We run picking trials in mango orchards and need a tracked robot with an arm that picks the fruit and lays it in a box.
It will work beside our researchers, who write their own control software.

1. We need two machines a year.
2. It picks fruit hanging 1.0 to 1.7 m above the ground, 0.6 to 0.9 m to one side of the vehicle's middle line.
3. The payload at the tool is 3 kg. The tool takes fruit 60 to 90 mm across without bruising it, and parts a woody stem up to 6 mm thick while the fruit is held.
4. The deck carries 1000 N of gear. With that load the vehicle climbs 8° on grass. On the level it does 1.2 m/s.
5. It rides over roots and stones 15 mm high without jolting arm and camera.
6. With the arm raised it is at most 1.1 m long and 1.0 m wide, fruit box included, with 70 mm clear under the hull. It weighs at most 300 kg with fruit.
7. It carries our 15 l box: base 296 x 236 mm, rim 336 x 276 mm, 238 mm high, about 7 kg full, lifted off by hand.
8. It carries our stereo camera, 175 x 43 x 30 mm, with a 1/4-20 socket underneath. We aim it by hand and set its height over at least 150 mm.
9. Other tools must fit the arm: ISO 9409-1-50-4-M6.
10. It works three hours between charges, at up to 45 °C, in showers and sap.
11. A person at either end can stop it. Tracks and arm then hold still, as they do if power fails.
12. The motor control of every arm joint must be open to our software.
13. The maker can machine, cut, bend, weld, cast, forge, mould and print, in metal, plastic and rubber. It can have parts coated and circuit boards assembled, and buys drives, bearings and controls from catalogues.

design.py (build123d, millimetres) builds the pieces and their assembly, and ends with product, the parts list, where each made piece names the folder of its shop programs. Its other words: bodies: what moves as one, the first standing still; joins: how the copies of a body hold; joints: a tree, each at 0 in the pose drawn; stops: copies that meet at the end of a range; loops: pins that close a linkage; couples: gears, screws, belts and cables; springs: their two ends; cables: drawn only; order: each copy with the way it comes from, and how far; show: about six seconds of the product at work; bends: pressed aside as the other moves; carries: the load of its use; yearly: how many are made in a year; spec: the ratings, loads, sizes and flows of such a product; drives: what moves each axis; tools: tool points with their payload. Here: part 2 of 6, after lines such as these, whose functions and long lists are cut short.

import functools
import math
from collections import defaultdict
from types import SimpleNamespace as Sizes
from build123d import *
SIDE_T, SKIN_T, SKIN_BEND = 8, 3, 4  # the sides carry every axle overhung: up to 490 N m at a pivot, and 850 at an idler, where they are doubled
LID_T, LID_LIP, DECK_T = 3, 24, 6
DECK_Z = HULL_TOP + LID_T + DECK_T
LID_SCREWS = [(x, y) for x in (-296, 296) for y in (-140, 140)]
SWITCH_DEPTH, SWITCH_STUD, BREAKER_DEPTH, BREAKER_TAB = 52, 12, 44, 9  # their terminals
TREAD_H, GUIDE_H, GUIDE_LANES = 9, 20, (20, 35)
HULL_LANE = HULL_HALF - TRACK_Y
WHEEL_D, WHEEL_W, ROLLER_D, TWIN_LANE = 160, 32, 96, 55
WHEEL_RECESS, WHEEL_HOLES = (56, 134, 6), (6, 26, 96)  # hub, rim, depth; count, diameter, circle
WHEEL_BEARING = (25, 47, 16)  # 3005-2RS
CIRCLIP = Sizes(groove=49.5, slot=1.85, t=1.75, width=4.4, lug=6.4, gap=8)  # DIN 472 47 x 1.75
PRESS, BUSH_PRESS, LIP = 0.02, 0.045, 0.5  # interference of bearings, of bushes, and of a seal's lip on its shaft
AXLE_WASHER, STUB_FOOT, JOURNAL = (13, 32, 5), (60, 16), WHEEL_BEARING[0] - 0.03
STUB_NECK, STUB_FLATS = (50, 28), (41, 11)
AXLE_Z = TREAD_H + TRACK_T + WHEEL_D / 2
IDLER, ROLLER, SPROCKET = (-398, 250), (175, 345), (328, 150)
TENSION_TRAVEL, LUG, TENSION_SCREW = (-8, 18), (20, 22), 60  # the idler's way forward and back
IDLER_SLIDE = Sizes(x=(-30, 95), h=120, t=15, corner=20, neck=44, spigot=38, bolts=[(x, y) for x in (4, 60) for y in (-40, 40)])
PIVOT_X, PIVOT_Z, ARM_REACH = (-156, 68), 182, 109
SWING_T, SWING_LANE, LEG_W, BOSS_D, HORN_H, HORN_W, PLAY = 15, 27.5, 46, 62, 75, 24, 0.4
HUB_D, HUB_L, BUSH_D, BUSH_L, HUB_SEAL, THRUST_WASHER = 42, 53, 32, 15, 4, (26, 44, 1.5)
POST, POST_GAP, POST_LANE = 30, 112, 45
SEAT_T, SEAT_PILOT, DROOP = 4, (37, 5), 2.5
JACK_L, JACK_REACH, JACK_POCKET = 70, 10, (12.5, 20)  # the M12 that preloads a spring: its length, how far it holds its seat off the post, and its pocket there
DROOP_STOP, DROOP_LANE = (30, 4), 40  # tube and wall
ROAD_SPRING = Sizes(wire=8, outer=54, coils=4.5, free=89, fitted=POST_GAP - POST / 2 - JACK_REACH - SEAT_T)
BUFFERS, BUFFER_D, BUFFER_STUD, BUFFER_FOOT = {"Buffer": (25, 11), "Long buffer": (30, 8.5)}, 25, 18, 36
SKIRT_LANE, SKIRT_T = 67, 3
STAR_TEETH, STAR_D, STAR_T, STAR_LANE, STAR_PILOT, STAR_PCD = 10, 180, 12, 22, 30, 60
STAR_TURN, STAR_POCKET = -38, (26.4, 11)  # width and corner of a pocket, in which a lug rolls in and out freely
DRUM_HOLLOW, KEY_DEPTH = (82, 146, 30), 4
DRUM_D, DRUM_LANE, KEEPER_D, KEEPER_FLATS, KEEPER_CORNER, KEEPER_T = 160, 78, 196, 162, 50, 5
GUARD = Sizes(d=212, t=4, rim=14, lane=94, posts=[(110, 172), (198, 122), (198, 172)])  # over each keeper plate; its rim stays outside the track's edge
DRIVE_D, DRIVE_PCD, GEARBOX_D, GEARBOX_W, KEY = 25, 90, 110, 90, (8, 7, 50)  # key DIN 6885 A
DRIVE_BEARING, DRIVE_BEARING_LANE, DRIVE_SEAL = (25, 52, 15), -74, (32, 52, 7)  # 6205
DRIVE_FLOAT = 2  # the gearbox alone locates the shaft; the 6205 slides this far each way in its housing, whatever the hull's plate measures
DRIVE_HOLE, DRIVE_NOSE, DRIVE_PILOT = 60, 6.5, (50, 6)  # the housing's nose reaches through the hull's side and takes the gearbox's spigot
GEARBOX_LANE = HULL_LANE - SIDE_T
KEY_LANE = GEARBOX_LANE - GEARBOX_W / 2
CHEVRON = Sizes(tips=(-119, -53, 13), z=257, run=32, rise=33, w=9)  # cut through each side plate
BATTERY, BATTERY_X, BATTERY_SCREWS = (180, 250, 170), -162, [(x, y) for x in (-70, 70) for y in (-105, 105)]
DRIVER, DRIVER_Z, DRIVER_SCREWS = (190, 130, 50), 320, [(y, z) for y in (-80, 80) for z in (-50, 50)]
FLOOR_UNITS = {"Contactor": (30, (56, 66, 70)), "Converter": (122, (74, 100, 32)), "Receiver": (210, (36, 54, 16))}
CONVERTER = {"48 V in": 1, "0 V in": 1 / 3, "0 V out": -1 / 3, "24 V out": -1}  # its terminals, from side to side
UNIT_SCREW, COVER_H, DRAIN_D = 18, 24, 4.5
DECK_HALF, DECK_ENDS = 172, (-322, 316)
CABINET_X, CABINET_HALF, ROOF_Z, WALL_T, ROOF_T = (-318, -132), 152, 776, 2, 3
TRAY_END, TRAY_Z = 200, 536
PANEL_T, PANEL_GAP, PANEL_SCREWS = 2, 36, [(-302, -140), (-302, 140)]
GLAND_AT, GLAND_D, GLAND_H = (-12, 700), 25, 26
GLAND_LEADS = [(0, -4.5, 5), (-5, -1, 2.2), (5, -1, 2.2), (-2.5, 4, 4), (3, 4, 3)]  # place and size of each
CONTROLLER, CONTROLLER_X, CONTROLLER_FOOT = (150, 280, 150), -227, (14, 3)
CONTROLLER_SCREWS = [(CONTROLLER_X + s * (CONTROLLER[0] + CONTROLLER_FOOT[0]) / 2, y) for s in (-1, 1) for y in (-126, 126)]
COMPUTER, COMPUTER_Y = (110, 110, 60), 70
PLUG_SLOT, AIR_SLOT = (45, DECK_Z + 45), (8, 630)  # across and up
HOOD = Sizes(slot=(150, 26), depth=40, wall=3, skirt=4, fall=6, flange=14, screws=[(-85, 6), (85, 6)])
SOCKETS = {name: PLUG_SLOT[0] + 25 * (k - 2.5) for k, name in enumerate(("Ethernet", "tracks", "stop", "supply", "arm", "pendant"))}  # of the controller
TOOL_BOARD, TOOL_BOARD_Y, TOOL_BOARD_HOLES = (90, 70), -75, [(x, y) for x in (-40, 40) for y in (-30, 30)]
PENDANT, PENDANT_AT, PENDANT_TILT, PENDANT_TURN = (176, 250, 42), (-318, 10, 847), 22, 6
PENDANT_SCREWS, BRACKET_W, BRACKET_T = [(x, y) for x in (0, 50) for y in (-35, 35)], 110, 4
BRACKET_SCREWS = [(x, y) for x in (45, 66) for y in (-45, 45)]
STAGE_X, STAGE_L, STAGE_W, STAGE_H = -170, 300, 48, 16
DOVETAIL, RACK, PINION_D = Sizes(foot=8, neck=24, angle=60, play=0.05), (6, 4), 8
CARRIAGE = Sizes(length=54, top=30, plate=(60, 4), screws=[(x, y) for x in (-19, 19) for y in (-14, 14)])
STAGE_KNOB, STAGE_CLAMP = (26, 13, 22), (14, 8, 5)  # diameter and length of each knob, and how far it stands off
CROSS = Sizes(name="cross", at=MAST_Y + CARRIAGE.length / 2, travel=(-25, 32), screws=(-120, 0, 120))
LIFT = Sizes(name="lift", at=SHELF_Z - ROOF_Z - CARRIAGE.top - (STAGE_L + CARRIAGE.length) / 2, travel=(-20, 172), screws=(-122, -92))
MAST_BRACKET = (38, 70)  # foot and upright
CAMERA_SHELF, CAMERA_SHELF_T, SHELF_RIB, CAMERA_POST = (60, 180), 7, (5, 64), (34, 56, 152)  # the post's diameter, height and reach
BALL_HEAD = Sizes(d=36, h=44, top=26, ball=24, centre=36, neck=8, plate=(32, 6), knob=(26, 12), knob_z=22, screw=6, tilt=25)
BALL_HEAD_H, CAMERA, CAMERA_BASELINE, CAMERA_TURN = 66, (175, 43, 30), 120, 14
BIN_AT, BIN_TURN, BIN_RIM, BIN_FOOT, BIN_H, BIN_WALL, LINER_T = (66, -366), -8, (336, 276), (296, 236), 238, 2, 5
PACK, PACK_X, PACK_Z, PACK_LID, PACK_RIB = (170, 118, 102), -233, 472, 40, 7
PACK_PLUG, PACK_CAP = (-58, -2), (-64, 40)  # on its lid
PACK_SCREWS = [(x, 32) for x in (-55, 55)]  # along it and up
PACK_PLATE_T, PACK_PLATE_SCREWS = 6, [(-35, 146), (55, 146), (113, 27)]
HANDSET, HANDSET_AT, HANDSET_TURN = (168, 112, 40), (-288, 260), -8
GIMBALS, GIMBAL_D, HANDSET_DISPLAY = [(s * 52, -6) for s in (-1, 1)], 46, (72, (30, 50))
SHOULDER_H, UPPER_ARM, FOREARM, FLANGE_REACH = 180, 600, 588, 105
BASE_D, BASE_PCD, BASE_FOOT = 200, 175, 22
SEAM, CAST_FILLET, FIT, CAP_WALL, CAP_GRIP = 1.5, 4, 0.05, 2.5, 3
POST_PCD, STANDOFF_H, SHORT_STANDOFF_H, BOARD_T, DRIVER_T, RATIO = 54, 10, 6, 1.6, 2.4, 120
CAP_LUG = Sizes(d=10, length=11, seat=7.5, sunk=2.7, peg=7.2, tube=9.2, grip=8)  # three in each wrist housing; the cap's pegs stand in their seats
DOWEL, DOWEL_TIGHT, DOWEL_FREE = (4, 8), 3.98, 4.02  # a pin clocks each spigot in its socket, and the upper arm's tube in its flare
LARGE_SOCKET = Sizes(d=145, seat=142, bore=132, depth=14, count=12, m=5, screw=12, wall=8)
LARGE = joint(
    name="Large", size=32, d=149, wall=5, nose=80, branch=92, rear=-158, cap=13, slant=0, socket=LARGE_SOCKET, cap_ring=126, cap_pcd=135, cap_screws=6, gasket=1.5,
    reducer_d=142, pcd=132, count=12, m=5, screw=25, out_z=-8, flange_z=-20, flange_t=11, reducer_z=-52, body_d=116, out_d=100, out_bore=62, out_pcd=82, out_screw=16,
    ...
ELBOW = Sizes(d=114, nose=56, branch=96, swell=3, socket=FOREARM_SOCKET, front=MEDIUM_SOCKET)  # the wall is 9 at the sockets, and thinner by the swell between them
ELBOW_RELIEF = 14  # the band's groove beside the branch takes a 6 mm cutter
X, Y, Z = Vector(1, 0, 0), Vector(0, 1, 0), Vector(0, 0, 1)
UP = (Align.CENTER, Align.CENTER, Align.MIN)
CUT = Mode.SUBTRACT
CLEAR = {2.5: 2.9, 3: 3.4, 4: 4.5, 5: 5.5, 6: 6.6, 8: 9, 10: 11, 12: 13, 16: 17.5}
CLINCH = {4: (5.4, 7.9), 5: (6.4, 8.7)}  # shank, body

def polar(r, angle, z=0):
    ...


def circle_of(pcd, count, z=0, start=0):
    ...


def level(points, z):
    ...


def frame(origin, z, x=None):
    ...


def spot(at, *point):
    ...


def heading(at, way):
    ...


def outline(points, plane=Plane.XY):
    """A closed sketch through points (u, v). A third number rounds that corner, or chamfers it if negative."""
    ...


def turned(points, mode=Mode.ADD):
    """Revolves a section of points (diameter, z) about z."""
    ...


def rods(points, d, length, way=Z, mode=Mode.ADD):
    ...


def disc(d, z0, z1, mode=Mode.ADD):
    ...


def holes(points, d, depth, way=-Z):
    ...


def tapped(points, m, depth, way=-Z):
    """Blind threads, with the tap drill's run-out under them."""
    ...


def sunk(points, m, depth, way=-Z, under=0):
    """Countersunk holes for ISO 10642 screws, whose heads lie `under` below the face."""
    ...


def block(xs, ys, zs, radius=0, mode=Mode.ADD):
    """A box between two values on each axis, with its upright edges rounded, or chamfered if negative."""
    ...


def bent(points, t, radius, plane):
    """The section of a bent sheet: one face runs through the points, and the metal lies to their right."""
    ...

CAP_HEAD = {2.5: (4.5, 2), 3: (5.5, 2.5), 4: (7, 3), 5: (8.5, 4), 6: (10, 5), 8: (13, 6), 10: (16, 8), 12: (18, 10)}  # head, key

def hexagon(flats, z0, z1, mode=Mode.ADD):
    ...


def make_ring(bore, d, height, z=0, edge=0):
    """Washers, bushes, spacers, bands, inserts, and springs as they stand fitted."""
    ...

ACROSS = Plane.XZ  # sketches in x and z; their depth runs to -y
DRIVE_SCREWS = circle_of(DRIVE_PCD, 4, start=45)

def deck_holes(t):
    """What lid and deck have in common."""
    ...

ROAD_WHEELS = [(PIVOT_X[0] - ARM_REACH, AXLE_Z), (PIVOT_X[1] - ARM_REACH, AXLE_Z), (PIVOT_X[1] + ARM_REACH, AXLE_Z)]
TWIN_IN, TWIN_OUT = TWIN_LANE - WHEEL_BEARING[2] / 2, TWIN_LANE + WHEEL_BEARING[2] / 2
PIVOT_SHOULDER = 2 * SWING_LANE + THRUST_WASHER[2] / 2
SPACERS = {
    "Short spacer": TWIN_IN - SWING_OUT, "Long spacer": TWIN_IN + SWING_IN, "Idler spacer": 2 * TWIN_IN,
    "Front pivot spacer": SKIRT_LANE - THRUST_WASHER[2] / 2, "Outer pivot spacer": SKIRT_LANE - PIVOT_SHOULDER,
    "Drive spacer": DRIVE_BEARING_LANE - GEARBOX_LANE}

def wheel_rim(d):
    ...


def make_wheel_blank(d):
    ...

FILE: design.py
def make_wheel(d):
    (hub, _, depth), half = WHEEL_RECESS, WHEEL_W / 2
    with BuildPart() as wheel:
        add(make_wheel_blank(d))
        disc(CIRCLIP.groove, -WHEEL_BEARING[2] / 2 - CIRCLIP.slot, -WHEEL_BEARING[2] / 2, CUT)
        for z in (-half, half - depth):
            add(make_ring(hub, wheel_rim(d), depth, z), mode=CUT)
        if d == WHEEL_D:
            holes(circle_of(WHEEL_HOLES[2], WHEEL_HOLES[0], half), WHEEL_HOLES[1], WHEEL_W)
    return wheel.part


def make_stub(steps, end, m):
    """An axle that stands out from the hull's side, for top rollers or swing arms. An M12 keeps its foot shut up to 310 N m, an M16 up to 580."""
    foot, height = STUB_FOOT
    with BuildPart() as stub:
        turned([(0, HULL_LANE), (foot, HULL_LANE, -0.5), (foot, HULL_LANE + height, -0.5), (steps[0][0], HULL_LANE + height), *steps, (JOURNAL, steps[-1][1], 0.5), (JOURNAL, end, -0.8), (0, end)])
        tapped([(0, 0, HULL_LANE)], m, m + 8, Z)
        tapped([(0, 0, end)], 12, 20)
    return stub.part


def make_idler_slide():
    """About the idler's axle. Its slots let the tension screw push it forward."""
    s = IDLER_SLIDE
    with BuildPart() as slide:
        block(s.x, s.h, (0, s.t), s.corner)
        holes([(0, 0, s.t)], s.spigot + 0.4, s.t)
        with BuildSketch():
            with Locations(*[(x - sum(TENSION_TRAVEL) / 2, y) for x, y in s.bolts]):
                SlotCenterToCenter(TENSION_TRAVEL[1] - TENSION_TRAVEL[0], CLEAR[10])
        extrude(amount=s.t, mode=CUT)
    return slide.part


def make_idler_axle():
    """It is welded into its slide from both sides. A knock of 8 kN on the idlers gives 330 MPa at the journal's shoulder, half its yield, and 105 MPa in the weld."""
    s, collar, end = IDLER_SLIDE, WHEEL_BEARING[0] + 7, TWIN_OUT - PLAY
    back, face, neck = HULL_LANE + 8, HULL_LANE + s.t, HULL_LANE + STUB_NECK[1]
    with BuildPart() as axle:
        turned([(0, back), (s.spigot, back, -1), (s.spigot, face), (s.neck, face), (s.neck, neck, -1), (collar, neck, 3), (collar, -TWIN_OUT, -0.5), (JOURNAL, -TWIN_OUT, 0.5), (JOURNAL, end, -0.8), (0, end)])
        tapped([(0, 0, end)], 12, 20)
    return axle.part


def make_roller_axle():
    """A spanner between hull and track holds it while its bolt is tightened."""
    (neck, length), (across, width), collar = STUB_NECK, STUB_FLATS, WHEEL_BEARING[0] + 7
    with BuildPart() as axle:
        add(make_stub([(neck, HULL_LANE + length, -1), (collar, HULL_LANE + length, 3), (collar, -TWIN_OUT, -0.5)], TWIN_OUT - PLAY, 12))
        for s in (-1, 1):
            block((s * across / 2, s * neck), neck, (HULL_LANE + length - width, HULL_LANE + length), mode=CUT)
    return axle.part


def make_pivot():
    return make_stub([(THRUST_WASHER[1], -PIVOT_SHOULDER, -0.5)], SKIRT_LANE, 16)


def make_road_axle(length):
    with BuildPart() as axle:
        turned([(0, PLAY), (JOURNAL, PLAY, -0.8), (JOURNAL, length - PLAY, -0.8), (0, length - PLAY)])
        if length < 50:
            Hole(6)
        else:
            tapped([(0, 0, PLAY)], 12, 20, Z)
            tapped([(0, 0, length - PLAY)], 12, 20)
    return axle.part


def make_spacer(name):
    shaft = DRIVE_D if name == "Drive spacer" else WHEEL_BEARING[0]
    return make_ring(shaft + 0.5, shaft + (13 if "pivot" in name else 7), SPACERS[name], edge=0.3)


def make_swing_arm():
    """A bell crank about its pivot: the wheel's eye lies toward -x, and the horn presses its spring toward +x. The spring's end stands plumb over the pivot, and so stays in line."""
    eye, face, back = (-ARM_REACH, AXLE_Z - PIVOT_Z), -SEAT_T, -SEAT_T - HORN_W
    with BuildPart() as arm:
        with BuildSketch(Plane.XY.offset(-SWING_T / 2)):
            SlotCenterPoint(Vector(eye) / 2, eye, LEG_W)
            Circle(BOSS_D / 2)
            add(outline([(back, 0), (HORN_W, 0), (face, HORN_H - 32, 10), (face, HORN_H + 22, 4), (back, HORN_H + 22, 10)]))
        extrude(amount=SWING_T)
        holes([(0, 0, SWING_T / 2)], HUB_D, SWING_T)
        holes([(*eye, SWING_T / 2)], WHEEL_BEARING[0], SWING_T)
        tapped([(face, HORN_H, 0)], 6, 14, -X)
    return arm.part


def make_swing_hub(bore=BUSH_D):
    """It is welded into its arm up to the shoulder, and then bored for two bushes with grease between them, and two seals."""
    half, seat, lead = HUB_L / 2, HUB_D - 0.1, 0.5 + (BUSH_D - bore) / 2
    with BuildPart() as hub:
        turned([(bore, -half, -lead), (seat, -half, -0.8), (seat, SWING_T / 2), (HUB_D + 3, SWING_T / 2), (HUB_D + 3, half, -0.8), (bore, half, -lead)])
    return hub.part


def make_droop_stop():
    """The legs of the swing arms come down on it while their springs still press."""
    d, wall = DROOP_STOP
    return make_ring(d - 2 * wall, d, DROOP_LANE - HULL_LANE, HULL_LANE)


def make_spring_post():
    with BuildPart() as post:
        block(POST, POST, (HULL_LANE, POST_LANE))
        holes([(POST / 2, 0, s * SWING_LANE) for s in (-1, 1)], 12, POST, -X)
    return post.part


def seat_rim():
    """The face that a road spring stands on, and the short pilot in its end coil."""
    pilot, height = SEAT_PILOT
    return [(ROAD_SPRING.outer, 0, -0.5), (ROAD_SPRING.outer, SEAT_T, -0.5), (pilot, SEAT_T), (pilot, SEAT_T + height, -1.5)]


def make_seat_blank():
    with BuildPart() as blank:
        turned([(0, 0), *seat_rim(), (0, SEAT_T + SEAT_PILOT[1])])
    return blank.part


def make_spring_seat():
    """On the horn. Its flat top meets the buffer."""
    top = SEAT_T + SEAT_PILOT[1]
    with BuildPart() as seat:
        add(make_seat_blank())
        sunk([(0, 0, top)], 6, top, under=0.2)
    return seat.part


def make_jack_seat():
    """It goes in with its spring and carries the buffer. The jack screw then enters its pocket from behind the post."""
    (pocket, depth), top = JACK_POCKET, SEAT_T + ROAD_SPRING.fitted - BUFFER_FOOT
    with BuildPart() as seat:
        turned([(0, depth), (pocket, depth), (pocket, 0, -1.25), *seat_rim(), (BUFFER_D, SEAT_T + SEAT_PILOT[1], 2), (BUFFER_D, top, -0.5), (0, top)])
        tapped([(0, 0, top)], 6, BUFFER_STUD + 2)
    return seat.part


def make_buffer(name):
    with BuildPart() as buffer:
        turned([(0, -BUFFER_STUD), (6, -BUFFER_STUD, -0.6), (6, 0), (BUFFER_D, 0), (BUFFER_D, BUFFERS[name][0], 2), (0, BUFFERS[name][0])])
    return buffer.part


def make_side_plate():
    """Flat, in x and height."""
    arch = (ROAD_WHEELS[0][0] - 5, AXLE_Z + 11, 0)
    with BuildPart() as plate:
        extrude(outline([(-312, 100), (228, 100, 25), (228, 170, 25), (150, 215, 30), (140, 285, 30), (112, 305, 15), (112, 362, 10), (-312, 320, 20)]), SKIRT_T)
        rods([arch], 196, SKIRT_T, mode=CUT)
        holes([(x, PIVOT_Z, SKIRT_T) for x in PIVOT_X], CLEAR[12], SKIRT_T)
        for x in CHEVRON.tips:
            edge = [(x + abs(s) * CHEVRON.run, CHEVRON.z + s * CHEVRON.rise) for s in (1, 0, -1)]
            extrude(outline(edge + [(u + CHEVRON.w, v) for u, v in edge[::-1]]), SKIRT_T, mode=CUT)
    return plate.part


def make_bearing_housing():
    bore, pilot, nose, floor = DRIVE_BEARING[1] + 0.02, DRIVE_PILOT[0], HULL_LANE - DRIVE_NOSE, DRIVE_BEARING_LANE - DRIVE_FLOAT
    end = DRIVE_BEARING_LANE + DRIVE_BEARING[2] + DRIVE_FLOAT + DRIVE_SEAL[2] + 1
    with BuildPart() as housing:
        turned([(pilot, nose, -0.5), (DRIVE_HOLE - 0.5, nose, -0.8), (DRIVE_HOLE - 0.5, HULL_LANE), (GEARBOX_D, HULL_LANE, -1), (GEARBOX_D, HULL_LANE + 12, -1), (70, HULL_LANE + 12), (70, end, -1),
                (bore, end, -0.8), (bore, floor), (pilot, floor)])
        holes([p + Z * (HULL_LANE + 12) for p in DRIVE_SCREWS], CLEAR[8], 12)
    return housing.part


def make_drive_shaft():
    tail, shoulder, face, d = GEARBOX_LANE - GEARBOX_W + PLAY, DRIVE_BEARING_LANE + DRIVE_BEARING[2], -STAR_LANE - STAR_T, DRIVE_D - 0.02
    with BuildPart() as shaft:
        turned([(0, tail), (d, tail, -1), (d, DRIVE_BEARING_LANE - 2), (DRIVE_D + PRESS / 2, DRIVE_BEARING_LANE), (DRIVE_D + PRESS / 2, shoulder), (DRIVE_SEAL[0], shoulder, -1.5), (DRIVE_SEAL[0], face - 12), (76, face - 12, -1), (76, face, -1), (STAR_PILOT - 0.2, face), (STAR_PILOT - 0.2, 50, -1), (0, 50)])
        holes(circle_of(STAR_PCD, 4, face, 45), 8, 12)
        tapped([(0, 0, tail)], 12, 20, Z)
        with BuildSketch(Plane((DRIVE_D / 2 - KEY_DEPTH, 0, KEY_LANE), x_dir=Z, z_dir=X)):
            SlotOverall(KEY[2], KEY[0])
        extrude(amount=5, mode=CUT)
    return shaft.part


def make_key():
    with BuildPart() as key:
        with BuildSketch(Plane((DRIVE_D / 2 - KEY_DEPTH, 0, KEY_LANE), x_dir=Z, z_dir=X)):
            SlotOverall(KEY[2], KEY[0])
        extrude(amount=KEY[1])
    return key.part


def star_holes(top, depth):
    holes(circle_of(STAR_PCD, 4, top, 45), CLEAR[8], depth)


def make_star_wheel():
    r, half, corner = STAR_D / 2, STAR_POCKET[0] / 2, STAR_POCKET[1]
    flank = [(r + 2, half + 2.5), (r - 3.5, half, 4), (r - GUIDE_H - 1.5, half, corner)]
    with BuildPart() as star:
        disc(STAR_D, 0, STAR_T)
        for k in range(STAR_TEETH):  # a pocket for each pair of guide lugs
            extrude(outline(flank + [(p[0], -p[1], *p[2:]) for p in flank[::-1]], Plane.XY.rotated((0, 0, 360 * k / STAR_TEETH))), STAR_T, mode=CUT)
        Hole(STAR_PILOT / 2 + 0.1)
        star_holes(STAR_T, STAR_T)
    return star.part


def make_star_spacer():
    with BuildPart() as spacer:
        add(make_ring(STAR_PILOT, 80, 2 * STAR_LANE, edge=0.8))
        star_holes(2 * STAR_LANE, 2 * STAR_LANE)
    return spacer.part


def make_drum_blank():
    back = STAR_LANE + STAR_T
    with BuildPart() as blank:
        turned([(STAR_PILOT, back, -0.8), (80, back, -0.8), (80, back + 6), (DRUM_D, back + 6, -2), (DRUM_D, DRUM_LANE, -2), (STAR_PILOT, DRUM_LANE, -0.8)])
    return blank.part


def make_drum():
    with BuildPart() as drum:
        add(make_drum_blank())
        add(make_ring(*DRUM_HOLLOW, DRUM_LANE - DRUM_HOLLOW[2]), mode=CUT)
        star_holes(DRUM_LANE, DRUM_LANE)
    return drum.part


def make_keeper_plate():
    """It turns with the sprocket, and its ends keep the track from running off. They clear the ground with the rear arms at the end of their travel."""
    with BuildPart() as plate:
        with BuildSketch() as shape:
            Circle(KEEPER_D / 2)
            Rectangle(KEEPER_D + 2, KEEPER_FLATS, mode=Mode.INTERSECT)
            fillet(shape.vertices().filter_by(lambda v: abs(v.Y) > 1), KEEPER_CORNER)
        extrude(amount=KEEPER_T)
        star_holes(KEEPER_T, KEEPER_T)
    return plate.part


def make_guard_plate():
    """Flat, in x and height. It covers the keeper plate down to its lowest point, and reaches forward to the posts on the side plate."""
    with BuildPart() as plate:
        rods([(*SPROCKET, 0)], GUARD.d, GUARD.t)
        extrude(outline([(92, 158, 12), (185, 104, 12), (300, 104), (300, 190), (92, 190, 12)]), GUARD.t)
        block(1000, (0, SPROCKET[1] - KEEPER_D / 2), (0, GUARD.t), mode=CUT)
        holes(level(GUARD.posts, GUARD.t), CLEAR[8], GUARD.t)
    return plate.part


def make_guard_rim():
    """A rolled strip round the keeper plate, open below so that dirt falls out."""
    with BuildPart() as rim:
        rods([(*SPROCKET, 0)], GUARD.d, GUARD.rim)
        rods([(*SPROCKET, 0)], GUARD.d - 2 * SKIRT_T, GUARD.rim, mode=CUT)
        block(1000, (0, SPROCKET[1] - KEEPER_D / 2), (0, GUARD.rim), mode=CUT)
    return rim.part


def make_guard_post():
    height = GUARD.lane - SKIRT_LANE - SKIRT_T
    with BuildPart() as post:
        disc(20, 0, height)
        tapped([(0, 0, height)], 8, 14)
    return post.part


def make_gearmotor_case():
    """The gearbox's face lies on z = 0, and the motor, with its brake, along -x."""
    middle, spigot = -GEARBOX_W / 2 - 3, DRIVE_PILOT[0] - 0.03
    with BuildPart() as case:
        turned([(41, -GEARBOX_W + 1), (GEARBOX_D, -GEARBOX_W + 1, -5), (GEARBOX_D, 0, -1), (spigot, 0), (spigot, DRIVE_PILOT[1], -0.5), (41, DRIVE_PILOT[1])])
        extrude(outline([(y, z + middle, -8) for y, z in ((-43, -43), (43, -43), (43, 43), (-43, 43))], Plane.YZ.offset(-215)), 180)
        rods([(-215, 0, middle)], 78, 45, -X)
        block((-200, -160), 40, (middle - 57, middle - 43))  # terminal box
        holes(DRIVE_SCREWS, 8, 16)
    return case.part


def make_gearmotor_output():
    with BuildPart() as output:
        add(make_ring(DRIVE_D, 40.8, GEARBOX_W, -GEARBOX_W))
        block((0, DRIVE_D / 2 + 3.3), KEY[0], (-GEARBOX_W, 0), mode=CUT)
    return output.part


# ---------------------------------------------------------------- bought electrics of the chassis
def make_battery():
    with BuildPart() as pack:
        block(*BATTERY[:2], (0, BATTERY[2]), 8)
        for y, length in ((-30, 56), (30, 30)):  # covers of the terminals; the fuse is under the long one
            block((75 - length, 75), (y - 14, y + 14), (BATTERY[2], BATTERY[2] + COVER_H), 6)
        holes(level(BATTERY_SCREWS, 0), 6, 12, Z)
    return pack.part


def make_track_driver():
    with BuildPart() as driver:
        block(*DRIVER[:2], (0, DRIVER[2]), 3)
        with Locations((0, 0, DRIVER[2] - 14)):
            with GridLocations(10, 0, 18, 1):  # cooling fins
                Box(7, DRIVER[1], 14, align=UP, mode=CUT)
        holes(level(DRIVER_SCREWS, 0), 5, 10, Z)
    return driver.part


def make_floor_unit(name):
    x, y, z = FLOOR_UNITS[name][1]
    with BuildPart() as unit:
        block(x, y, (0, z), 4)
        rods([(0, s * (y / 2 - 12), z) for s in (CONVERTER.values() if name == "Converter" else (-1, 1))], 8, 6)  # terminals
        holes([(0, s * UNIT_SCREW, 0) for s in (-1, 1)], 4, 8, Z)
    return unit.part


def make_aerial():
    with BuildPart() as aerial:
        turned([(0, -12), (6, -12), (6, 0), (11, 0), (11, 22), (8, 26), (6, 120, 2), (0, 120)])
    return aerial.part


def make_charge_socket():
    """With its cap on."""
    with BuildPart() as socket:
        turned([(0, -34), (19, -34), (19, -14), (22, -14), (22, 0), (29, 0), (29, 3), (26, 3), (26, 14, -1.5), (0, 14)])
    return socket.part


def make_main_switch():
    """The panel's face lies on z = 0."""
    with BuildPart() as switch:
        turned([(0, -38), (44, -38, -2), (44, -SKIN_T), (22, -SKIN_T), (22, 10), (14, 10), (14, 18), (0, 18)])
        block(20, 5, (18, 30), 1)  # key
        rods([(0, s * SWITCH_STUD, -SWITCH_DEPTH) for s in (-1, 1)], 8, SWITCH_DEPTH - 38)
    return switch.part


def make_breaker():
    with BuildPart() as breaker:
        block(30, 15, (-35, -SKIN_T), 2)
        turned([(0, -SKIN_T), (12, -SKIN_T), (12, 6), (7, 6), (7, 11), (0, 11)])
        for x in (-BREAKER_TAB, BREAKER_TAB):
            block((x - 0.5, x + 0.5), 6.3, (-BREAKER_DEPTH, -35))
    return breaker.part


def make_breaker_boot():
    with BuildPart() as boot:
        hexagon(17, 0, 5)
        turned([(0, 5), (15, 5), (13, 15, 3), (0, 15)])
        turned([(0, 0), (12, 0), (12, 7), (9, 7), (9, 13), (0, 13)], CUT)
    return boot.part


def make_panel_button(head):
    with BuildPart() as button:
        turned([(0, -34), (19, -34), (19, -14), (22, -14), (22, 0), (29, 0), (29, 9), (20, 9), (20, 17), (head, 17), (head, 29, 5), (0, 29)])
    return button.part


# ---------------------------------------------------------------- cabinet
PENDANT_FOOT = Pos(*PENDANT_AT[:2], ROOF_Z) * Rot(0, 0, PENDANT_TURN)
PENDANT_FACE = Pos(0, 0, PENDANT_AT[2] - ROOF_Z) * Rot(0, -PENDANT_TILT, 0)  # on that foot
STAGE_SCREWS = [(STAGE_X, y) for y in CROSS.screws]
ROOF_SCREWS = [tuple(spot(PENDANT_FOOT, *p))[:2] for p in BRACKET_SCREWS] + STAGE_SCREWS + PANEL_SCREWS
RACK_Z = STAGE_H + 1 - RACK[1]
PINION_Z = RACK_Z + RACK[1] + PINION_D / 2 + 0.1
CLAMP_Z = (DOVETAIL.foot + STAGE_H) / 2 + 0.5


def make_deck():
    with BuildPart() as deck:
        block(DECK_ENDS, 2 * DECK_HALF, (0, DECK_T), 12)
        deck_holes(DECK_T)
        holes(level(LID_SCREWS, DECK_T), 12, DECK_T)  # room for the heads of the lid's screws
        holes(level(CONTROLLER_SCREWS, DECK_T), 5, DECK_T)
    return deck.part


def make_cabinet_wall(screws=()):
    """Flat, in x and height."""
    front, rear = CABINET_X
    with BuildPart() as wall:
        extrude(outline([(front, DECK_Z), (TRAY_END, DECK_Z), (TRAY_END, TRAY_Z, 10), (rear, TRAY_Z, 3), (rear, ROOF_Z - ROOF_T), (front, ROOF_Z - ROOF_T)]), WALL_T)
        for x, z in screws:
            holes([(PACK_X + x, PACK_Z + z, WALL_T)], CLINCH[5][0], WALL_T)
    return wall.part


def make_cabinet_back():
    """Flat, in y and height. It braces the walls and shuts the cabinet against rain."""
    with BuildPart() as back:
        block(2 * (CABINET_HALF - WALL_T), (DECK_Z, ROOF_Z - ROOF_T), (0, WALL_T))
        for slot in (PLUG_SLOT, AIR_SLOT):
            with BuildSketch():
                with Locations(slot):
                    RectangleRounded(*HOOD.slot, 6)
            extrude(amount=WALL_T, mode=CUT)
            holes([Vector(slot) + Vector(*p, WALL_T) for p in HOOD.screws], CLINCH[4][0], WALL_T)
        holes([(*GLAND_AT, WALL_T)], GLAND_D + 0.3, WALL_T)
    return back.part


def make_rain_hood():
    """About its slot: x across, y up. It is bedded on sealant, and opens only downward, below the slot's sill."""
    (width, height), wall, depth = HOOD.slot, HOOD.wall, HOOD.depth
    low, high = -height / 2 - HOOD.skirt, height / 2
    with BuildPart() as hood:
        block(width + 2 * (wall + HOOD.flange), (low, high + HOOD.fall + HOOD.flange), (0, wall), 4)
        extrude(outline([(low, 0), (high + HOOD.fall + wall, 0), (high + wall, depth, 8), (low, depth)], Plane.YZ), width / 2 + wall, both=True)
        extrude(outline([(low, 0), (high + HOOD.fall, 0), (high, depth - wall, 8 - wall), (low, depth - wall)], Plane.YZ), width / 2, both=True, mode=CUT)
        holes(level(HOOD.screws, wall), CLEAR[4], wall)
    return hood.part


def make_lead_gland():
    """It grips the tool's leads, so that no pull reaches their plugs."""
    with BuildPart() as gland:
        turned([(0, -10), (GLAND_D, -10), (GLAND_D, 0), (28, 0), (28, GLAND_H, 4), (0, GLAND_H)])
        hexagon(30, 0, 5)
        hexagon(30, 10, 19)
        for u, v, d in GLAND_LEADS:
            holes([(u, v, GLAND_H)], d, GLAND_H + 10)
    return gland.part


def make_gland_nut():
    with BuildPart() as nut:
        hexagon(32, 0, 6)
        Hole(GLAND_D / 2)
    return nut.part


def make_pack_plate():
    """Flat, along the power pack and up. It stays on the pack, and its screws are undone from outside."""
    with BuildPart() as plate:
        extrude(outline([(-75, 8, 6), (125, 8, 6), (125, 42, 6), (70, 74, 20), (70, 158, 6), (-50, 158, 6), (-75, 84, 20)]), PACK_PLATE_T)
        sunk(level(PACK_SCREWS, PACK_PLATE_T), 6, PACK_PLATE_T)
        holes(level(PACK_PLATE_SCREWS, PACK_PLATE_T), CLEAR[5], PACK_PLATE_T)
    return plate.part


def make_cabinet_roof():
    with BuildPart() as roof:
        block(CABINET_X, 2 * CABINET_HALF, (0, ROOF_T))
        holes(level(ROOF_SCREWS, ROOF_T), CLEAR[5], ROOF_T)
    return roof.part


def make_front_panel():
    front, top, low = CABINET_X[0], ROOF_Z - ROOF_T, DECK_Z + PANEL_GAP  # air comes in under it
    with BuildPart() as panel:
        extrude(bent([(front + 15, low), (front, low), (front, top), (front + 26, top)], PANEL_T, PANEL_T, ACROSS), CABINET_HALF - WALL_T - 1, both=True)
        holes(level(PANEL_SCREWS, top), CLINCH[5][0], PANEL_T)
    return panel.part


def make_pendant_bracket():
    back = PENDANT_FACE * Pos(0, 0, -PENDANT[2])
    low, high = spot(back, -15, 0, 0), spot(back, 73, 0, 0)
    with BuildPart() as bracket:
        extrude(bent([(low.X, low.Z), (high.X, high.Z), (high.X, 0), (18, 0)], BRACKET_T, BRACKET_T, ACROSS), BRACKET_W / 2, both=True)
        holes([spot(back, *p) for p in PENDANT_SCREWS], CLEAR[5], BRACKET_T, heading(back, -Z))
        holes(level(BRACKET_SCREWS, BRACKET_T), CLINCH[5][0], BRACKET_T)
        holes([(p.X + p.Z * math.tan(math.radians(PENDANT_TILT)), p.Y, BRACKET_T) for p in [spot(back, *p) for p in PENDANT_SCREWS[:2]]], 9, BRACKET_T)  # for the key
    return bracket.part

def make_pendant_case():
    """The face lies on z = 0."""
    x, y, depth = PENDANT[0] / 2, PENDANT[1] / 2, PENDANT[2]
    with BuildPart() as case:
        rim = [(-x, -y - 8, 22), (25, -y - 8, 14), (40, -y + 22, 10), (x, -y + 22, 8), (x, y, 22), (-x, y, 22)]
        loft([outline([(u * f, v * f, r * f) for u, v, r in rim], Plane.XY.offset(z)) for z, f in ((0, 0.97), (-4, 1), (-18, 1), (-depth, 0.87))], ruled=True)
        extrude(outline([(70, -y - 8, 24), (130, -y - 8, 24), (130, -36, 24), (70, -10, 8)], Plane.XY.offset(-6)), 14 - depth)  # pod of the stop button
        block((80, 124), (-y - 2, -48), (-14, 0), 18, CUT)
        rods([(100, -36, -6)], 18, 12)  # key switch
        block((99, 101), (-46, -26), (6, 22))
        jog = frame((52, -y + 26, -17), -Y)
        rods([jog.position], 40, 30, -Y)  # jog wheel
        holes([spot(jog, p) for p in circle_of(43, 12, 30)], 6, 14, Y)  # its flutes
        for u in range(-54, 7, 12):  # ribs of the grip
            extrude(outline([(-y - 6, -16), (-y - 9, -19), (-y + 5, 3 - depth), (-y + 9, 3 - depth)], Plane.YZ.offset(u)), 1.5, both=True)
        block((-62, 64), (-62, 90), (-2, 0), mode=CUT)
        holes(level(PENDANT_SCREWS, -depth), 5, 10, Z)
    return case.part


def make_pendant_screen():
    with BuildPart() as screen:
        block((-61, 63), (-61, 89), (-2, -0.5))
    return screen.part


def make_pendant_keys():
    keys = [(-73, y) for y in range(-36, 81, 19)] + [(x, y) for x in range(-52, 24, 15) for y in (-74, -91)] + [(x, -74) for x in (38, 53)] + [(x, 104) for x in range(-48, 53, 25)]
    with BuildPart() as pad:
        rods(level(keys, 0), 11, 1.5)
        block((-79, -66), (-82, -58), (0, 1.5), 4)
        block((-70, 18), (-126, -104), (0, 3), 6)  # thumb rest
    return pad.part


def make_pendant_stop():
    with BuildPart() as button:
        turned([(0, -14), (24, -14), (24, 6), (33, 6), (33, 20, 6), (0, 20)])
    return button.part


def flank(z):
    """Half the dovetail's width at this height."""
    return DOVETAIL.neck / 2 + (z - DOVETAIL.foot) / math.tan(math.radians(DOVETAIL.angle))


def dovetail(play=0):
    return outline([(s * (flank(z) + play), z) for s, z in ((-1, DOVETAIL.foot), (1, DOVETAIL.foot), (1, STAGE_H + play), (-1, STAGE_H + play))], ACROSS)


def stage_stops(axis):
    return [(RACK[0] + 3, axis.at + end + s * (CARRIAGE.length + CAP_HEAD[3][0]) / 2, STAGE_H) for s, end in zip((-1, 1), axis.travel)]


def make_stage_rail(axis):
    """It lies along y. One is screwed to the roof, and the other stands on its carriage as the mast."""
    with BuildPart() as rail:
        block(STAGE_W, STAGE_L, (0, DOVETAIL.foot))
        extrude(dovetail(), STAGE_L / 2, both=True)
        block(RACK[0], STAGE_L, (RACK_Z, STAGE_H), mode=CUT)
        holes([(0, y, 0) for y in axis.screws], 5, 10, Z)
        holes(stage_stops(axis), 3, 8)
    return rail.part


def make_stage_rack():
    with BuildPart() as rack:
        block(RACK[0], STAGE_L - 8, (RACK_Z, RACK_Z + RACK[1]))  # without its teeth
    return rack.part


def make_stage_carriage():
    (width, t), top = CARRIAGE.plate, CARRIAGE.top
    with BuildPart() as carriage:
        block(STAGE_W, CARRIAGE.length, (DOVETAIL.foot + 0.5, top - t))
        block(width, CARRIAGE.length, (top - t, top), 2)
        extrude(dovetail(DOVETAIL.play), CARRIAGE.length / 2, both=True, mode=CUT)
        block(RACK[0] + 2, CARRIAGE.length, (STAGE_H, STAGE_H + 1.5), mode=CUT)
        holes([(-STAGE_W / 2, 0, PINION_Z)], PINION_D + 0.1, STAGE_W - 10, X)
        holes([(STAGE_W / 2, 0, CLAMP_Z)], 4, STAGE_W / 2, -X)
        holes(level(CARRIAGE.screws, top), 4, 10)
    return carriage.part


def make_stage_knob():
    """With its pinion shaft. z = 0 is the carriage's side."""
    d, length, gap = STAGE_KNOB
    with BuildPart() as knob:
        turned([(0, 10.1 - STAGE_W), (PINION_D, 10.1 - STAGE_W), (PINION_D, gap), (d, gap, -1), (d, gap + length, -1.5), (0, gap + length)])
    return knob.part


def make_stage_clamp():
    """Its point bears on the dovetail's flank. z = 0 is the carriage's side."""
    (d, length, gap), point = STAGE_CLAMP, flank(CLAMP_Z) - STAGE_W / 2
    with BuildPart() as screw:
        turned([(0, point), (4, flank(CLAMP_Z + 2) - STAGE_W / 2), (4, gap), (d, gap, -0.5), (d, gap + length, -1), (0, gap + length)])
    return screw.part


def make_mast_bracket():
    """x runs back from the mast."""
    foot, upright = MAST_BRACKET
    with BuildPart() as bracket:
        extrude(bent([(foot, 0), (0, 0), (0, upright)], BRACKET_T, BRACKET_T, ACROSS), CARRIAGE.plate[0] / 2 - 3, both=True)
        holes([(CARRIAGE.length / 2 + y - STAGE_H, x, BRACKET_T) for x, y in CARRIAGE.screws if y > 0], CLEAR[4], BRACKET_T)
        holes([(0, 0, STAGE_L / 2 + y) for y in LIFT.screws], CLEAR[5], BRACKET_T, X)
    return bracket.part


def make_camera_shelf():
    """Its top lies on z = 0, and its leg against the carriage on y = 0."""
    (width, length), t, leg, (post, height, reach) = CAMERA_SHELF, CAMERA_SHELF_T, CARRIAGE.length, CAMERA_POST
    with BuildPart() as shelf:
        extrude(outline([(-width / 2, 0), (-width / 2, -length, 4), (width / 2, -length, 4), (width / 2, 0)]), -t)
        block(width, (-t, 0), (-leg, -t))
        extrude(outline([(-t, -t), (-SHELF_RIB[1], -t), (-t, -leg)], Plane.YZ), SHELF_RIB[0] / 2, both=True)
        rods([(0, -reach, 0)], post, height)
        holes([(0, -reach, height)], CLEAR[6], t)
        holes([(0, -reach, -t)], post - 2 * t, height, Z)
        holes([(x, 0, y - leg / 2) for x, y in CARRIAGE.screws], CLEAR[4], t, -Y)
    return shelf.part


def make_ball_head():
    """The socket, with a notch into which the neck drops for an upright camera."""
    b = BALL_HEAD
    with BuildPart() as head:
        turned([(0, 0), (b.d, 0, -0.8), (b.d, b.centre - 3, 10), (b.top, b.h, 1), (0, b.h)])
        with Locations((0, 0, b.centre)):
            Sphere(b.ball / 2 + 0.05, mode=CUT)
        with BuildSketch(ACROSS):
            SlotCenterPoint((0, b.h), (0, b.centre), b.neck + 1)
        extrude(amount=-b.d, mode=CUT)
        holes([(-b.d / 2, 0, b.knob_z)], b.screw, b.d / 2 + 3, X)
        holes([(0, 0, 0)], 6, 12, Z)
    return head.part


def make_ball_stud():
    """About the ball's centre, with the plate and the 1/4-20 stud for the camera."""
    b, top = BALL_HEAD, BALL_HEAD_H - BALL_HEAD.centre
    with BuildPart() as ball:
        Sphere(b.ball / 2)
        turned([(0, 0), (b.neck, 0), (b.neck, top - b.plate[1], 2), (b.plate[0], top - b.plate[1], -1), (b.plate[0], top, -0.5), (6.35, top), (6.35, top + 5), (0, top + 5)])
    return ball.part


def make_ball_knob():
    """Its cone wedges under the ball and lifts it into the socket. z = 0 is the head's axis."""
    b, cone = BALL_HEAD, math.radians(25)
    point, neck = ((b.centre - b.knob_z) * math.cos(cone) - b.ball / 2) / -math.sin(cone), b.d / 2 + 2
    with BuildPart() as knob:
        turned([(0, point), (b.screw, point + b.screw / 2 / math.tan(cone)), (b.screw, neck), (b.knob[0], neck, -1), (b.knob[0], neck + b.knob[1], 2.5), (0, neck + b.knob[1])])
    return knob.part


def make_camera_case():
    """It stands on its 1/4-20 socket and looks toward -y."""
    length, depth, height = CAMERA
    with BuildPart() as case:
        with BuildSketch(ACROSS):
            with Locations((0, height / 2)):
                SlotOverall(length, height)
        extrude(amount=depth / 2, both=True)
        chamfer(case.faces().filter_by(Axis.Y).edges(), 1.5)
        holes([(s * CAMERA_BASELINE / 2, -depth / 2, height / 2) for s in (-1, 1)], 20, 3, Y)
        holes([(s * CAMERA_BASELINE / 2, -depth / 2, height / 2) for s in (-1, 1)], 24, 0.8, Y)  # bezels
        holes([(0, 0, 0)], 6.35, 7, Z)
    return case.part


def make_camera_lenses():
    with BuildPart() as lenses:
        rods([(s * CAMERA_BASELINE / 2, 3 - CAMERA[1] / 2, CAMERA[2] / 2) for s in (-1, 1)], 13, 2, -Y)
    return lenses.part


COMPUTER_SCREWS = [(0, s * (COMPUTER[1] / 2 + 7)) for s in (-1, 1)]


def make_controller():
    x, y, z = CONTROLLER
    with BuildPart() as case:
        block(x, y, (0, z), 4)
        for k in range(7):  # vents
            block((x / 2 - 2, x / 2), (-120, -30), (75 + 10 * k, 79 + 10 * k), mode=CUT)
        rods([(x / 2, v, PLUG_SLOT[1] - DECK_Z) for v in SOCKETS.values()], 18, 10, X)
        block(x + 2 * CONTROLLER_FOOT[0], y - 10, (0, CONTROLLER_FOOT[1]), 3)
        holes([(u - CONTROLLER_X, v, 0) for u, v in CONTROLLER_SCREWS], CLEAR[5], CONTROLLER_FOOT[1], Z)
        holes([(u, v + COMPUTER_Y, z) for u, v in COMPUTER_SCREWS], 4, 8)
        holes([(u, v + TOOL_BOARD_Y, z) for u, v in TOOL_BOARD_HOLES], 3, 8)
    return case.part


def make_computer():
    x, y, z = COMPUTER
    with BuildPart() as case:
        block(x, y, (0, z - 12), 6)
        block(60, y + 28, (0, 3), 4)
        for u in range(-45, 46, 10):
            block((u - 1.5, u + 1.5), y - 10, (z - 12, z))
        holes(level(COMPUTER_SCREWS, 3), CLEAR[4], 3)
    return case.part


def make_tool_board():
    with BuildPart() as board:
        block(*TOOL_BOARD, (0, BOARD_T), 3)
        holes(level(TOOL_BOARD_HOLES, BOARD_T), 3.2, BOARD_T)
    return board.part


PACK_LID_SCREWS = [Vector(u, v, PACK[2] - PACK_LID) for u in (-16, 66) for v in (-40, 40)]


def make_power_pack():
    x, y, top = *PACK[:2], PACK[2] - PACK_LID
    with BuildPart() as pack:
        block(x, y, (0, top), 5)
        for z in range(PACK_RIB, top - PACK_RIB, PACK_RIB):  # cooling ribs
            block((-x / 2, 2 - x / 2), y - 12, (z, z + 3), mode=CUT)
            block(x - 16, (y / 2, y / 2 - 2), (z, z + 3), mode=CUT)
        holes([(u, -y / 2, v) for u, v in PACK_SCREWS], 6, 10, Y)
        holes(PACK_LID_SCREWS, 3, 8)
    return pack.part


def make_power_pack_top():
    """A domed lid with a bead and a catch. It carries the output's plug, the charge socket's cap and a button."""
    x, y, z = PACK
    with BuildPart() as plug:
        block(40, 36, (-4, 20), 14)
        fillet(plug.faces().sort_by(Axis.Z)[-1].edges(), 8)
        turned([(0, 20), (14, 20), (8, 32), (0, 32)])
    with BuildPart() as cap:
        turned([(0, -8), (24, -8), (24, 6), (30, 6, 2), (30, 20, 7), (0, 20)])
    with BuildPart() as top:
        block(x, y, (z - PACK_LID, z), 14)
        fillet(top.faces().sort_by(Axis.Z)[-1].edges(), 11)
        block(x, y, (z - PACK_LID, z - PACK_LID + 3), 5)
        block(x + 5, (-y / 2, y / 2 + 2.5), (z - 16, z - 12), 15)
        extrude(outline([(-x / 2 + 4, z - 33), (-x / 2 - 3, z - 33, 1), (-x / 2 - 6, z - 9, 3), (-x / 2 + 4, z - 9)], ACROSS.offset(-PACK_CAP[1])), 7, both=True)
        add([plug.part.moved(Pos(*PACK_PLUG, z)), cap.part.moved(Pos(*PACK_CAP, z))])
        rods([(-58, -36, z)], 14, 5)
        holes(PACK_LID_SCREWS, CLEAR[3], 4, Z)
        holes([p + Z * 4 for p in PACK_LID_SCREWS], 6, PACK_LID, Z)
    return top.part


def make_handset():
    """It lies on its back, with its handle toward -y."""
    (x, y, z), (width, (near, far)) = (HANDSET[0] / 2, HANDSET[1] / 2, HANDSET[2]), HANDSET_DISPLAY
    half = [(x - 2, -y, 12), (x + 1, -14, 40), (x + 12, 14, 30), (x + 6, y, 22)]  # it swells into the two grips
    rim = half + [(-u, v, r) for u, v, r in half[::-1]]
    with BuildPart() as handset:
        extrude(outline(rim), z)
        fillet(handset.faces().filter_by(Axis.Z).edges(), 9)
        loft([outline([(s * (x - 6 - inset), v, 5) for s, v in ((-1, near - 8 + inset), (1, near - 8 + inset), (1, y - inset), (-1, y - inset))], Plane.XY.offset(z + rise)) for inset, rise in ((0.5, -9), (4, 5))])
        block(width, (near, far), (z + 3, z + 5), 2, CUT)  # for the display
        for u, v in [(s * 58, v) for s in (-1, 1) for v in (near + 1, far - 8)]:  # keys
            block((u - 10, u + 10), (v, v + 7), (z + 5, z + 6.5), 2)
        rods(level(GIMBALS, z - 4), GIMBAL_D + 5, 5.5)
        holes(level(GIMBALS, z + 2), GIMBAL_D, 8)
        for u, v in GIMBALS:  # their yokes
            extrude(outline([(v - 11, z - 6), (v - 6, z, 3), (v + 6, z, 3), (v + 11, z - 6)], Plane.YZ.offset(u)), 19, both=True)
        block(60, (3 - y, -20), (z - 8, z + 3), 6)  # panel of the two knobs
        rods([(s * 17, 15 - y, z + 3) for s in (-1, 1)], 13, 9)
        for u in (-68, -46, 46, 68):  # toggle switches
            rods([(u, 13 - y, z - 2)], 10, 5)
            rods([(u, 13 - y, z + 2)], 4, 15, Z.rotate(Axis.X, 12))
        extrude(outline([(-2, z), (3, z + 10, 3), (13, z + 10, 3), (18, z)], Plane.YZ), 5, both=True)  # lug for the neck strap
        holes([(-5, 8, z + 5)], 5, 10, X)
        extrude(outline([(-58, 2 - y), (-48, -20 - y, 10), (48, -20 - y, 10), (58, 2 - y), (48, 2 - y), (42, -12 - y, 3), (-42, -12 - y, 3), (-48, 2 - y)], Plane.XY.offset(z / 2)), 9)  # handle
    return handset.part


def make_handset_display():
    with BuildPart() as display:
        block(*HANDSET_DISPLAY, (HANDSET[2] + 3, HANDSET[2] + 4.5), 2)
    return display.part


def make_handset_stick():
    with BuildPart() as stick:
        turned([(0, 0), (4, 0), (4, 5), (8, 7), (8, 15), (6.5, 16), (8, 17), (8, 26, -1), (0, 26)])
    return stick.part


def bin_face(z, inset=0):
    x, y = [(foot + (rim - 24 - foot) * z / BIN_H) / 2 - inset for foot, rim in zip(BIN_FOOT, BIN_RIM)]
    return outline([(u, v, 26 - inset) for u, v in ((-x, -y), (x, -y), (x, y), (-x, y))], Plane.XY.offset(z))


def make_bin():
    with BuildPart() as tub:
        loft([bin_face(0), bin_face(BIN_H)])
        block(*BIN_RIM, (BIN_H - 20, BIN_H), 20)
        block(BIN_RIM[0] - 2 * BIN_WALL, BIN_RIM[1] - 2 * BIN_WALL, (BIN_H - 20, BIN_H - BIN_WALL), 18, CUT)  # the rim is turned down
        loft([bin_face(BIN_H - 21), bin_face(BIN_H - 1)])
        for x in (-95, 95):  # ribs
            for s in (-1, 1):
                block((x - 2, x + 2), (s * (BIN_FOOT[1] / 2 - 1), s * (BIN_RIM[1] / 2 - 11)), (10, BIN_H - 1))
        for y in (-72, 72):  # hangers of the latches
            block(BIN_RIM[0], (y - 6, y + 6), (BIN_H - 50, BIN_H - 1))
        loft([bin_face(BIN_WALL, BIN_WALL), bin_face(BIN_H, BIN_WALL)], mode=CUT)
    return tub.part


def make_bin_latches():
    with BuildPart() as latches:
        for s in (-1, 1):
            x = s * BIN_RIM[0] / 2
            block((x, x + s * (22 if s < 0 else 5)), 170, (BIN_H - 56, BIN_H - 46), 2)
            for y in (-78, 78):
                block((x, x + s * (10 if s < 0 else 5)), (y - 7, y + 7), (BIN_H - 46, BIN_H - 22), 2)
    return latches.part


def make_bin_liner():
    with BuildPart() as liner:
        extrude(bin_face(BIN_WALL, BIN_WALL + 2), 50)
        extrude(bin_face(BIN_WALL, BIN_WALL + 2 + LINER_T).moved(Pos(0, 0, LINER_T)), 50, mode=CUT)
    return liner.part


def make_mangoes():
    """Four layers of fruit, 92 by 62, that press on each other."""
    with BuildPart() as fruit:
        with BuildSketch():
            with BuildLine():
                Spline((-46, 0), (-27, 27), (6, 30), (34, 18), (46, 0), tangents=(Y, -Y))
                Line((46, 0), (-46, 0))
            make_face()
        revolve(axis=Axis.X)
    spots = []
    for layer in range(4):
        for i in range(3):
            for k in range(3):
                stray = (layer > 0) * ((layer * 13 + i * 29 + k * 17) % 70 - 35)
                place = Pos((i - 1) * (86 + 2 * layer), (k - 1) * (59 + 5 * layer), 29 + 49 * layer + stray / 6 * (layer == 3))
                spots.append(place * Rot(0, 0, 180 * ((i + k) % 2) + stray) * Rot(40 * (i + 3 * k + layer), 0, 0))
    with BuildPart() as heap:
        with Locations(*spots):
            add(fruit.part)
        block(400, 400, (-10, 0), mode=CUT)
    return heap.part


# ---------------------------------------------------------------- arm
def socket_of(j):
    """Where a housing's branch takes the next spigot, with z pointing in."""
    return frame((j.branch, 0, -j.nose), -X, Z)


def socket_screws(s, at=Location()):
    """Each radial screw of a socket: a point on the band's seat, and the way in."""
    angles = [(k + 0.5) * 360 / s.count for k in range(s.count)]
    return [(spot(at, polar(s.seat / 2, a, s.depth / 2)), heading(at, polar(-1, a))) for a in angles]


def socket_dowel(s, at=Location()):
    """The pin between two of those screws: its point on the seat, and the way in."""
    return spot(at, 0, s.seat / 2, s.depth / 2), heading(at, -Y)


def cut_socket(s, at=Location(), relief=4):
    with Locations(at):
        add(make_ring(s.seat, s.d + relief, s.depth), mode=CUT)
        add(make_socket_bore(s), mode=CUT)
    for point, way in socket_screws(s, at):
        sunk([point], s.m, (s.seat - s.bore) / 2 + 1, way, 0.2)
    point, way = socket_dowel(s, at)
    holes([point], DOWEL_FREE, (s.seat - s.bore) / 2 + 1, way)


def make_socket_bore(s):
    with BuildPart() as bore:
        turned([(0, 0), (s.bore + 1, 0), (s.bore, 0.5), (s.bore, s.depth), (0, s.depth)])
    return bore.part


def tap_spigot(s, at=Location()):
    for point, way in socket_screws(s, at):
        holes([point], s.m, (s.seat - s.bore) / 2 + s.wall + 1, way)
    point, way = socket_dowel(s, at)
    holes([point], DOWEL_TIGHT, (s.seat - s.bore) / 2 + s.wall + 1, way)


def make_base():
    s, top = LARGE_SOCKET, SHOULDER_H - LARGE.nose
    with BuildPart() as base:
        turned([(150, 0, -1), (BASE_D, 0, -1), (BASE_D, BASE_FOOT, 4), (150, 46, 30), (150, top - s.depth), (s.seat, top - s.depth), (s.seat, top), (122, top), (122, 60), (132, 40), (132, 30), (150, 12)])
        cut_socket(s, frame((0, 0, top), -Z, X))
        holes(circle_of(BASE_PCD, 4, top, 45), 22, top - 16)
        holes(circle_of(BASE_PCD, 4, 16, 45), CLEAR[10], 16)
    return base.part


def rear_plane(j):
    """The face that the cap sits on, looking away from the housing."""
    return Plane((0, 0, j.rear), x_dir=X.rotate(Axis.Y, j.slant), z_dir=(-Z).rotate(Axis.Y, j.slant))


@functools.cache
def tee(d, branch_d, nose, front, rear, branch):
    """A barrel with its branch blended in: the outside of a casting."""
    with BuildPart() as body:
        revolve(outline([(0, rear), (d / 2, rear), (d / 2, front), (0, front)], Plane.XZ.rotated((0, 0, 180))), Axis.Z)
        with Locations(frame((0, 0, -nose), X, -Z)):
            Cylinder(branch_d / 2, branch, align=UP)
        fillet(body.edges().filter_by(GeomType.BSPLINE), CAST_FILLET)
    return body.part


def cap_seats(j):
    """Where the cap's screws enter the housing: on its rear face, or on spot faces sunk in the slanted one."""
    sunk_by = lambda p: CAP_LUG.sunk - p.X * math.tan(math.radians(j.slant)) if j.slant else 0
    return [p + Z * sunk_by(p) for p in circle_of(j.cap_pcd, j.cap_screws, j.rear, 180 / j.cap_screws)]


def lug_section(point, width, z):
    """Round a cap's screw, and widening toward the wall."""
    flank = math.radians(15)
    tip, root = width / 2 / math.sin(flank), width / 2 / math.cos(flank) + width * math.tan(flank)
    return outline([(-tip, 0, width / 2), (width, -root), (width, root)], Plane((point.X, point.Y, z), x_dir=(point.X, point.Y, 0), z_dir=Z))


def make_cap_lugs(j, stock):
    with BuildPart() as lugs:
        for point in cap_seats(j):
            extrude(lug_section(point, CAP_LUG.d, point.Z), CAP_LUG.length, both=True)
        split(bisect_by=rear_plane(j).offset(stock), keep=Keep.BOTTOM)
    return lugs.part


def housing_room(j, stock=0, prints=0):
    """The inside of a joint housing. With stock and prints it is the sand core."""
    inner, back, s = j.d - 2 * j.wall - stock / 5, j.ring_z - j.ring_t - stock / 10, j.socket
    end = j.rear - j.d * math.tan(math.radians(j.slant)) / 2 - 1 - prints
    neck = [(inner, end)] if j.slant else [(inner, j.rear + 16), (j.cap_ring, j.rear + 9), (j.cap_ring, end)]
    with BuildPart() as room:
        with Locations(socket_of(j)):
            with Locations((0, 0, -prints)):
                Cylinder(s.bore / 2 - 3, j.branch + prints, align=UP)
        block((0, j.reducer_d / 2 + 3), j.d, (back, 0), mode=CUT)  # the ring runs on past the branch
        turned([(0, prints), (j.reducer_d - 2 * stock, prints), (j.reducer_d - 2 * stock, j.ring_z + stock, stock), (j.ring_bore - 2 * stock, j.ring_z + stock), (j.ring_bore - 2 * stock, back), (inner, back, 2), *neck, (0, end)])
        if j.slant:
            add(make_cap_lugs(j, 1 + stock / 4), mode=CUT)
            roots = room.edges(Select.LAST).filter_by(Axis.Z).filter_by(lambda e: math.hypot(e.center().X, e.center().Y) > inner / 2 - 0.1 and abs(e.center().Y) > 1)
            fillet(roots, 2)
    return room.part


def make_housing(j):
    with BuildPart() as housing:
        add(tee(j.d, j.socket.d, j.nose, -SEAM, j.rear - j.d * math.tan(math.radians(j.slant)) / 2 - 1, j.branch))
        split(bisect_by=rear_plane(j), keep=Keep.BOTTOM)
        add(housing_room(j), mode=CUT)
        turned([(0, -SEAM), (j.reducer_d + 1, -SEAM), (j.reducer_d, -SEAM - 0.5), (0, -SEAM - 0.5)], CUT)
        cut_socket(j.socket, socket_of(j))
        holes(circle_of(j.pcd, j.count, j.ring_z, 180 / j.count), j.m, j.ring_t)
        if j.slant:
            holes(cap_seats(j), CAP_LUG.seat, CAP_LUG.length)
        tapped(cap_seats(j), 3, 7, Z)
    return housing.part


def elbow_bend(front_d, front, end_d, end, beyond=0, swell=0):
    """A bend that tapers from a circle at z = front to one at x = end, and runs on straight to the two faces and beyond."""
    e = ELBOW
    with BuildPart() as bend:
        for angle in range(0, 91, 30):
            turn = polar(1, angle)
            throat, back = [Vector(end - (end - s * front_d / 2) * turn.X, 0, front + (s * end_d / 2 - e.nose - front) * turn.Y) for s in (1, -1)]
            across, fuller = (throat - back).normalized(), swell * (2 * turn.X * turn.Y) ** 2
            back -= across * fuller
            depth, width = (throat - back).length, front_d + (end_d - front_d) * turn.Y ** 2 + 2 * fuller
            with BuildSketch(Plane((throat + back) / 2, x_dir=across, z_dir=across.cross(Y))):
                Ellipse(depth / 2, min(width, depth) / 2)
        loft()
        disc(front_d, front, beyond)
        rods([(end, 0, -e.nose)], end_d, e.branch + beyond - end, X)
    return bend.part


def elbow_skin(stock=0):
    return elbow_bend(ELBOW.d, -9, ELBOW.socket.d, ELBOW.branch - ELBOW.socket.depth + 1, stock)


def elbow_room(prints=0):
    e = ELBOW
    return elbow_bend(e.front.bore - 6, -e.front.depth - 3, e.socket.bore - 6, e.branch - e.socket.depth - 3, prints, e.swell)


def make_elbow():
    e = ELBOW
    with BuildPart() as elbow:
        add(elbow_skin())
        add(elbow_room(), mode=CUT)
        cut_socket(e.front, frame((0, 0, 0), -Z, X), ELBOW_RELIEF)
        cut_socket(e.socket, socket_of(e))
    return elbow.part
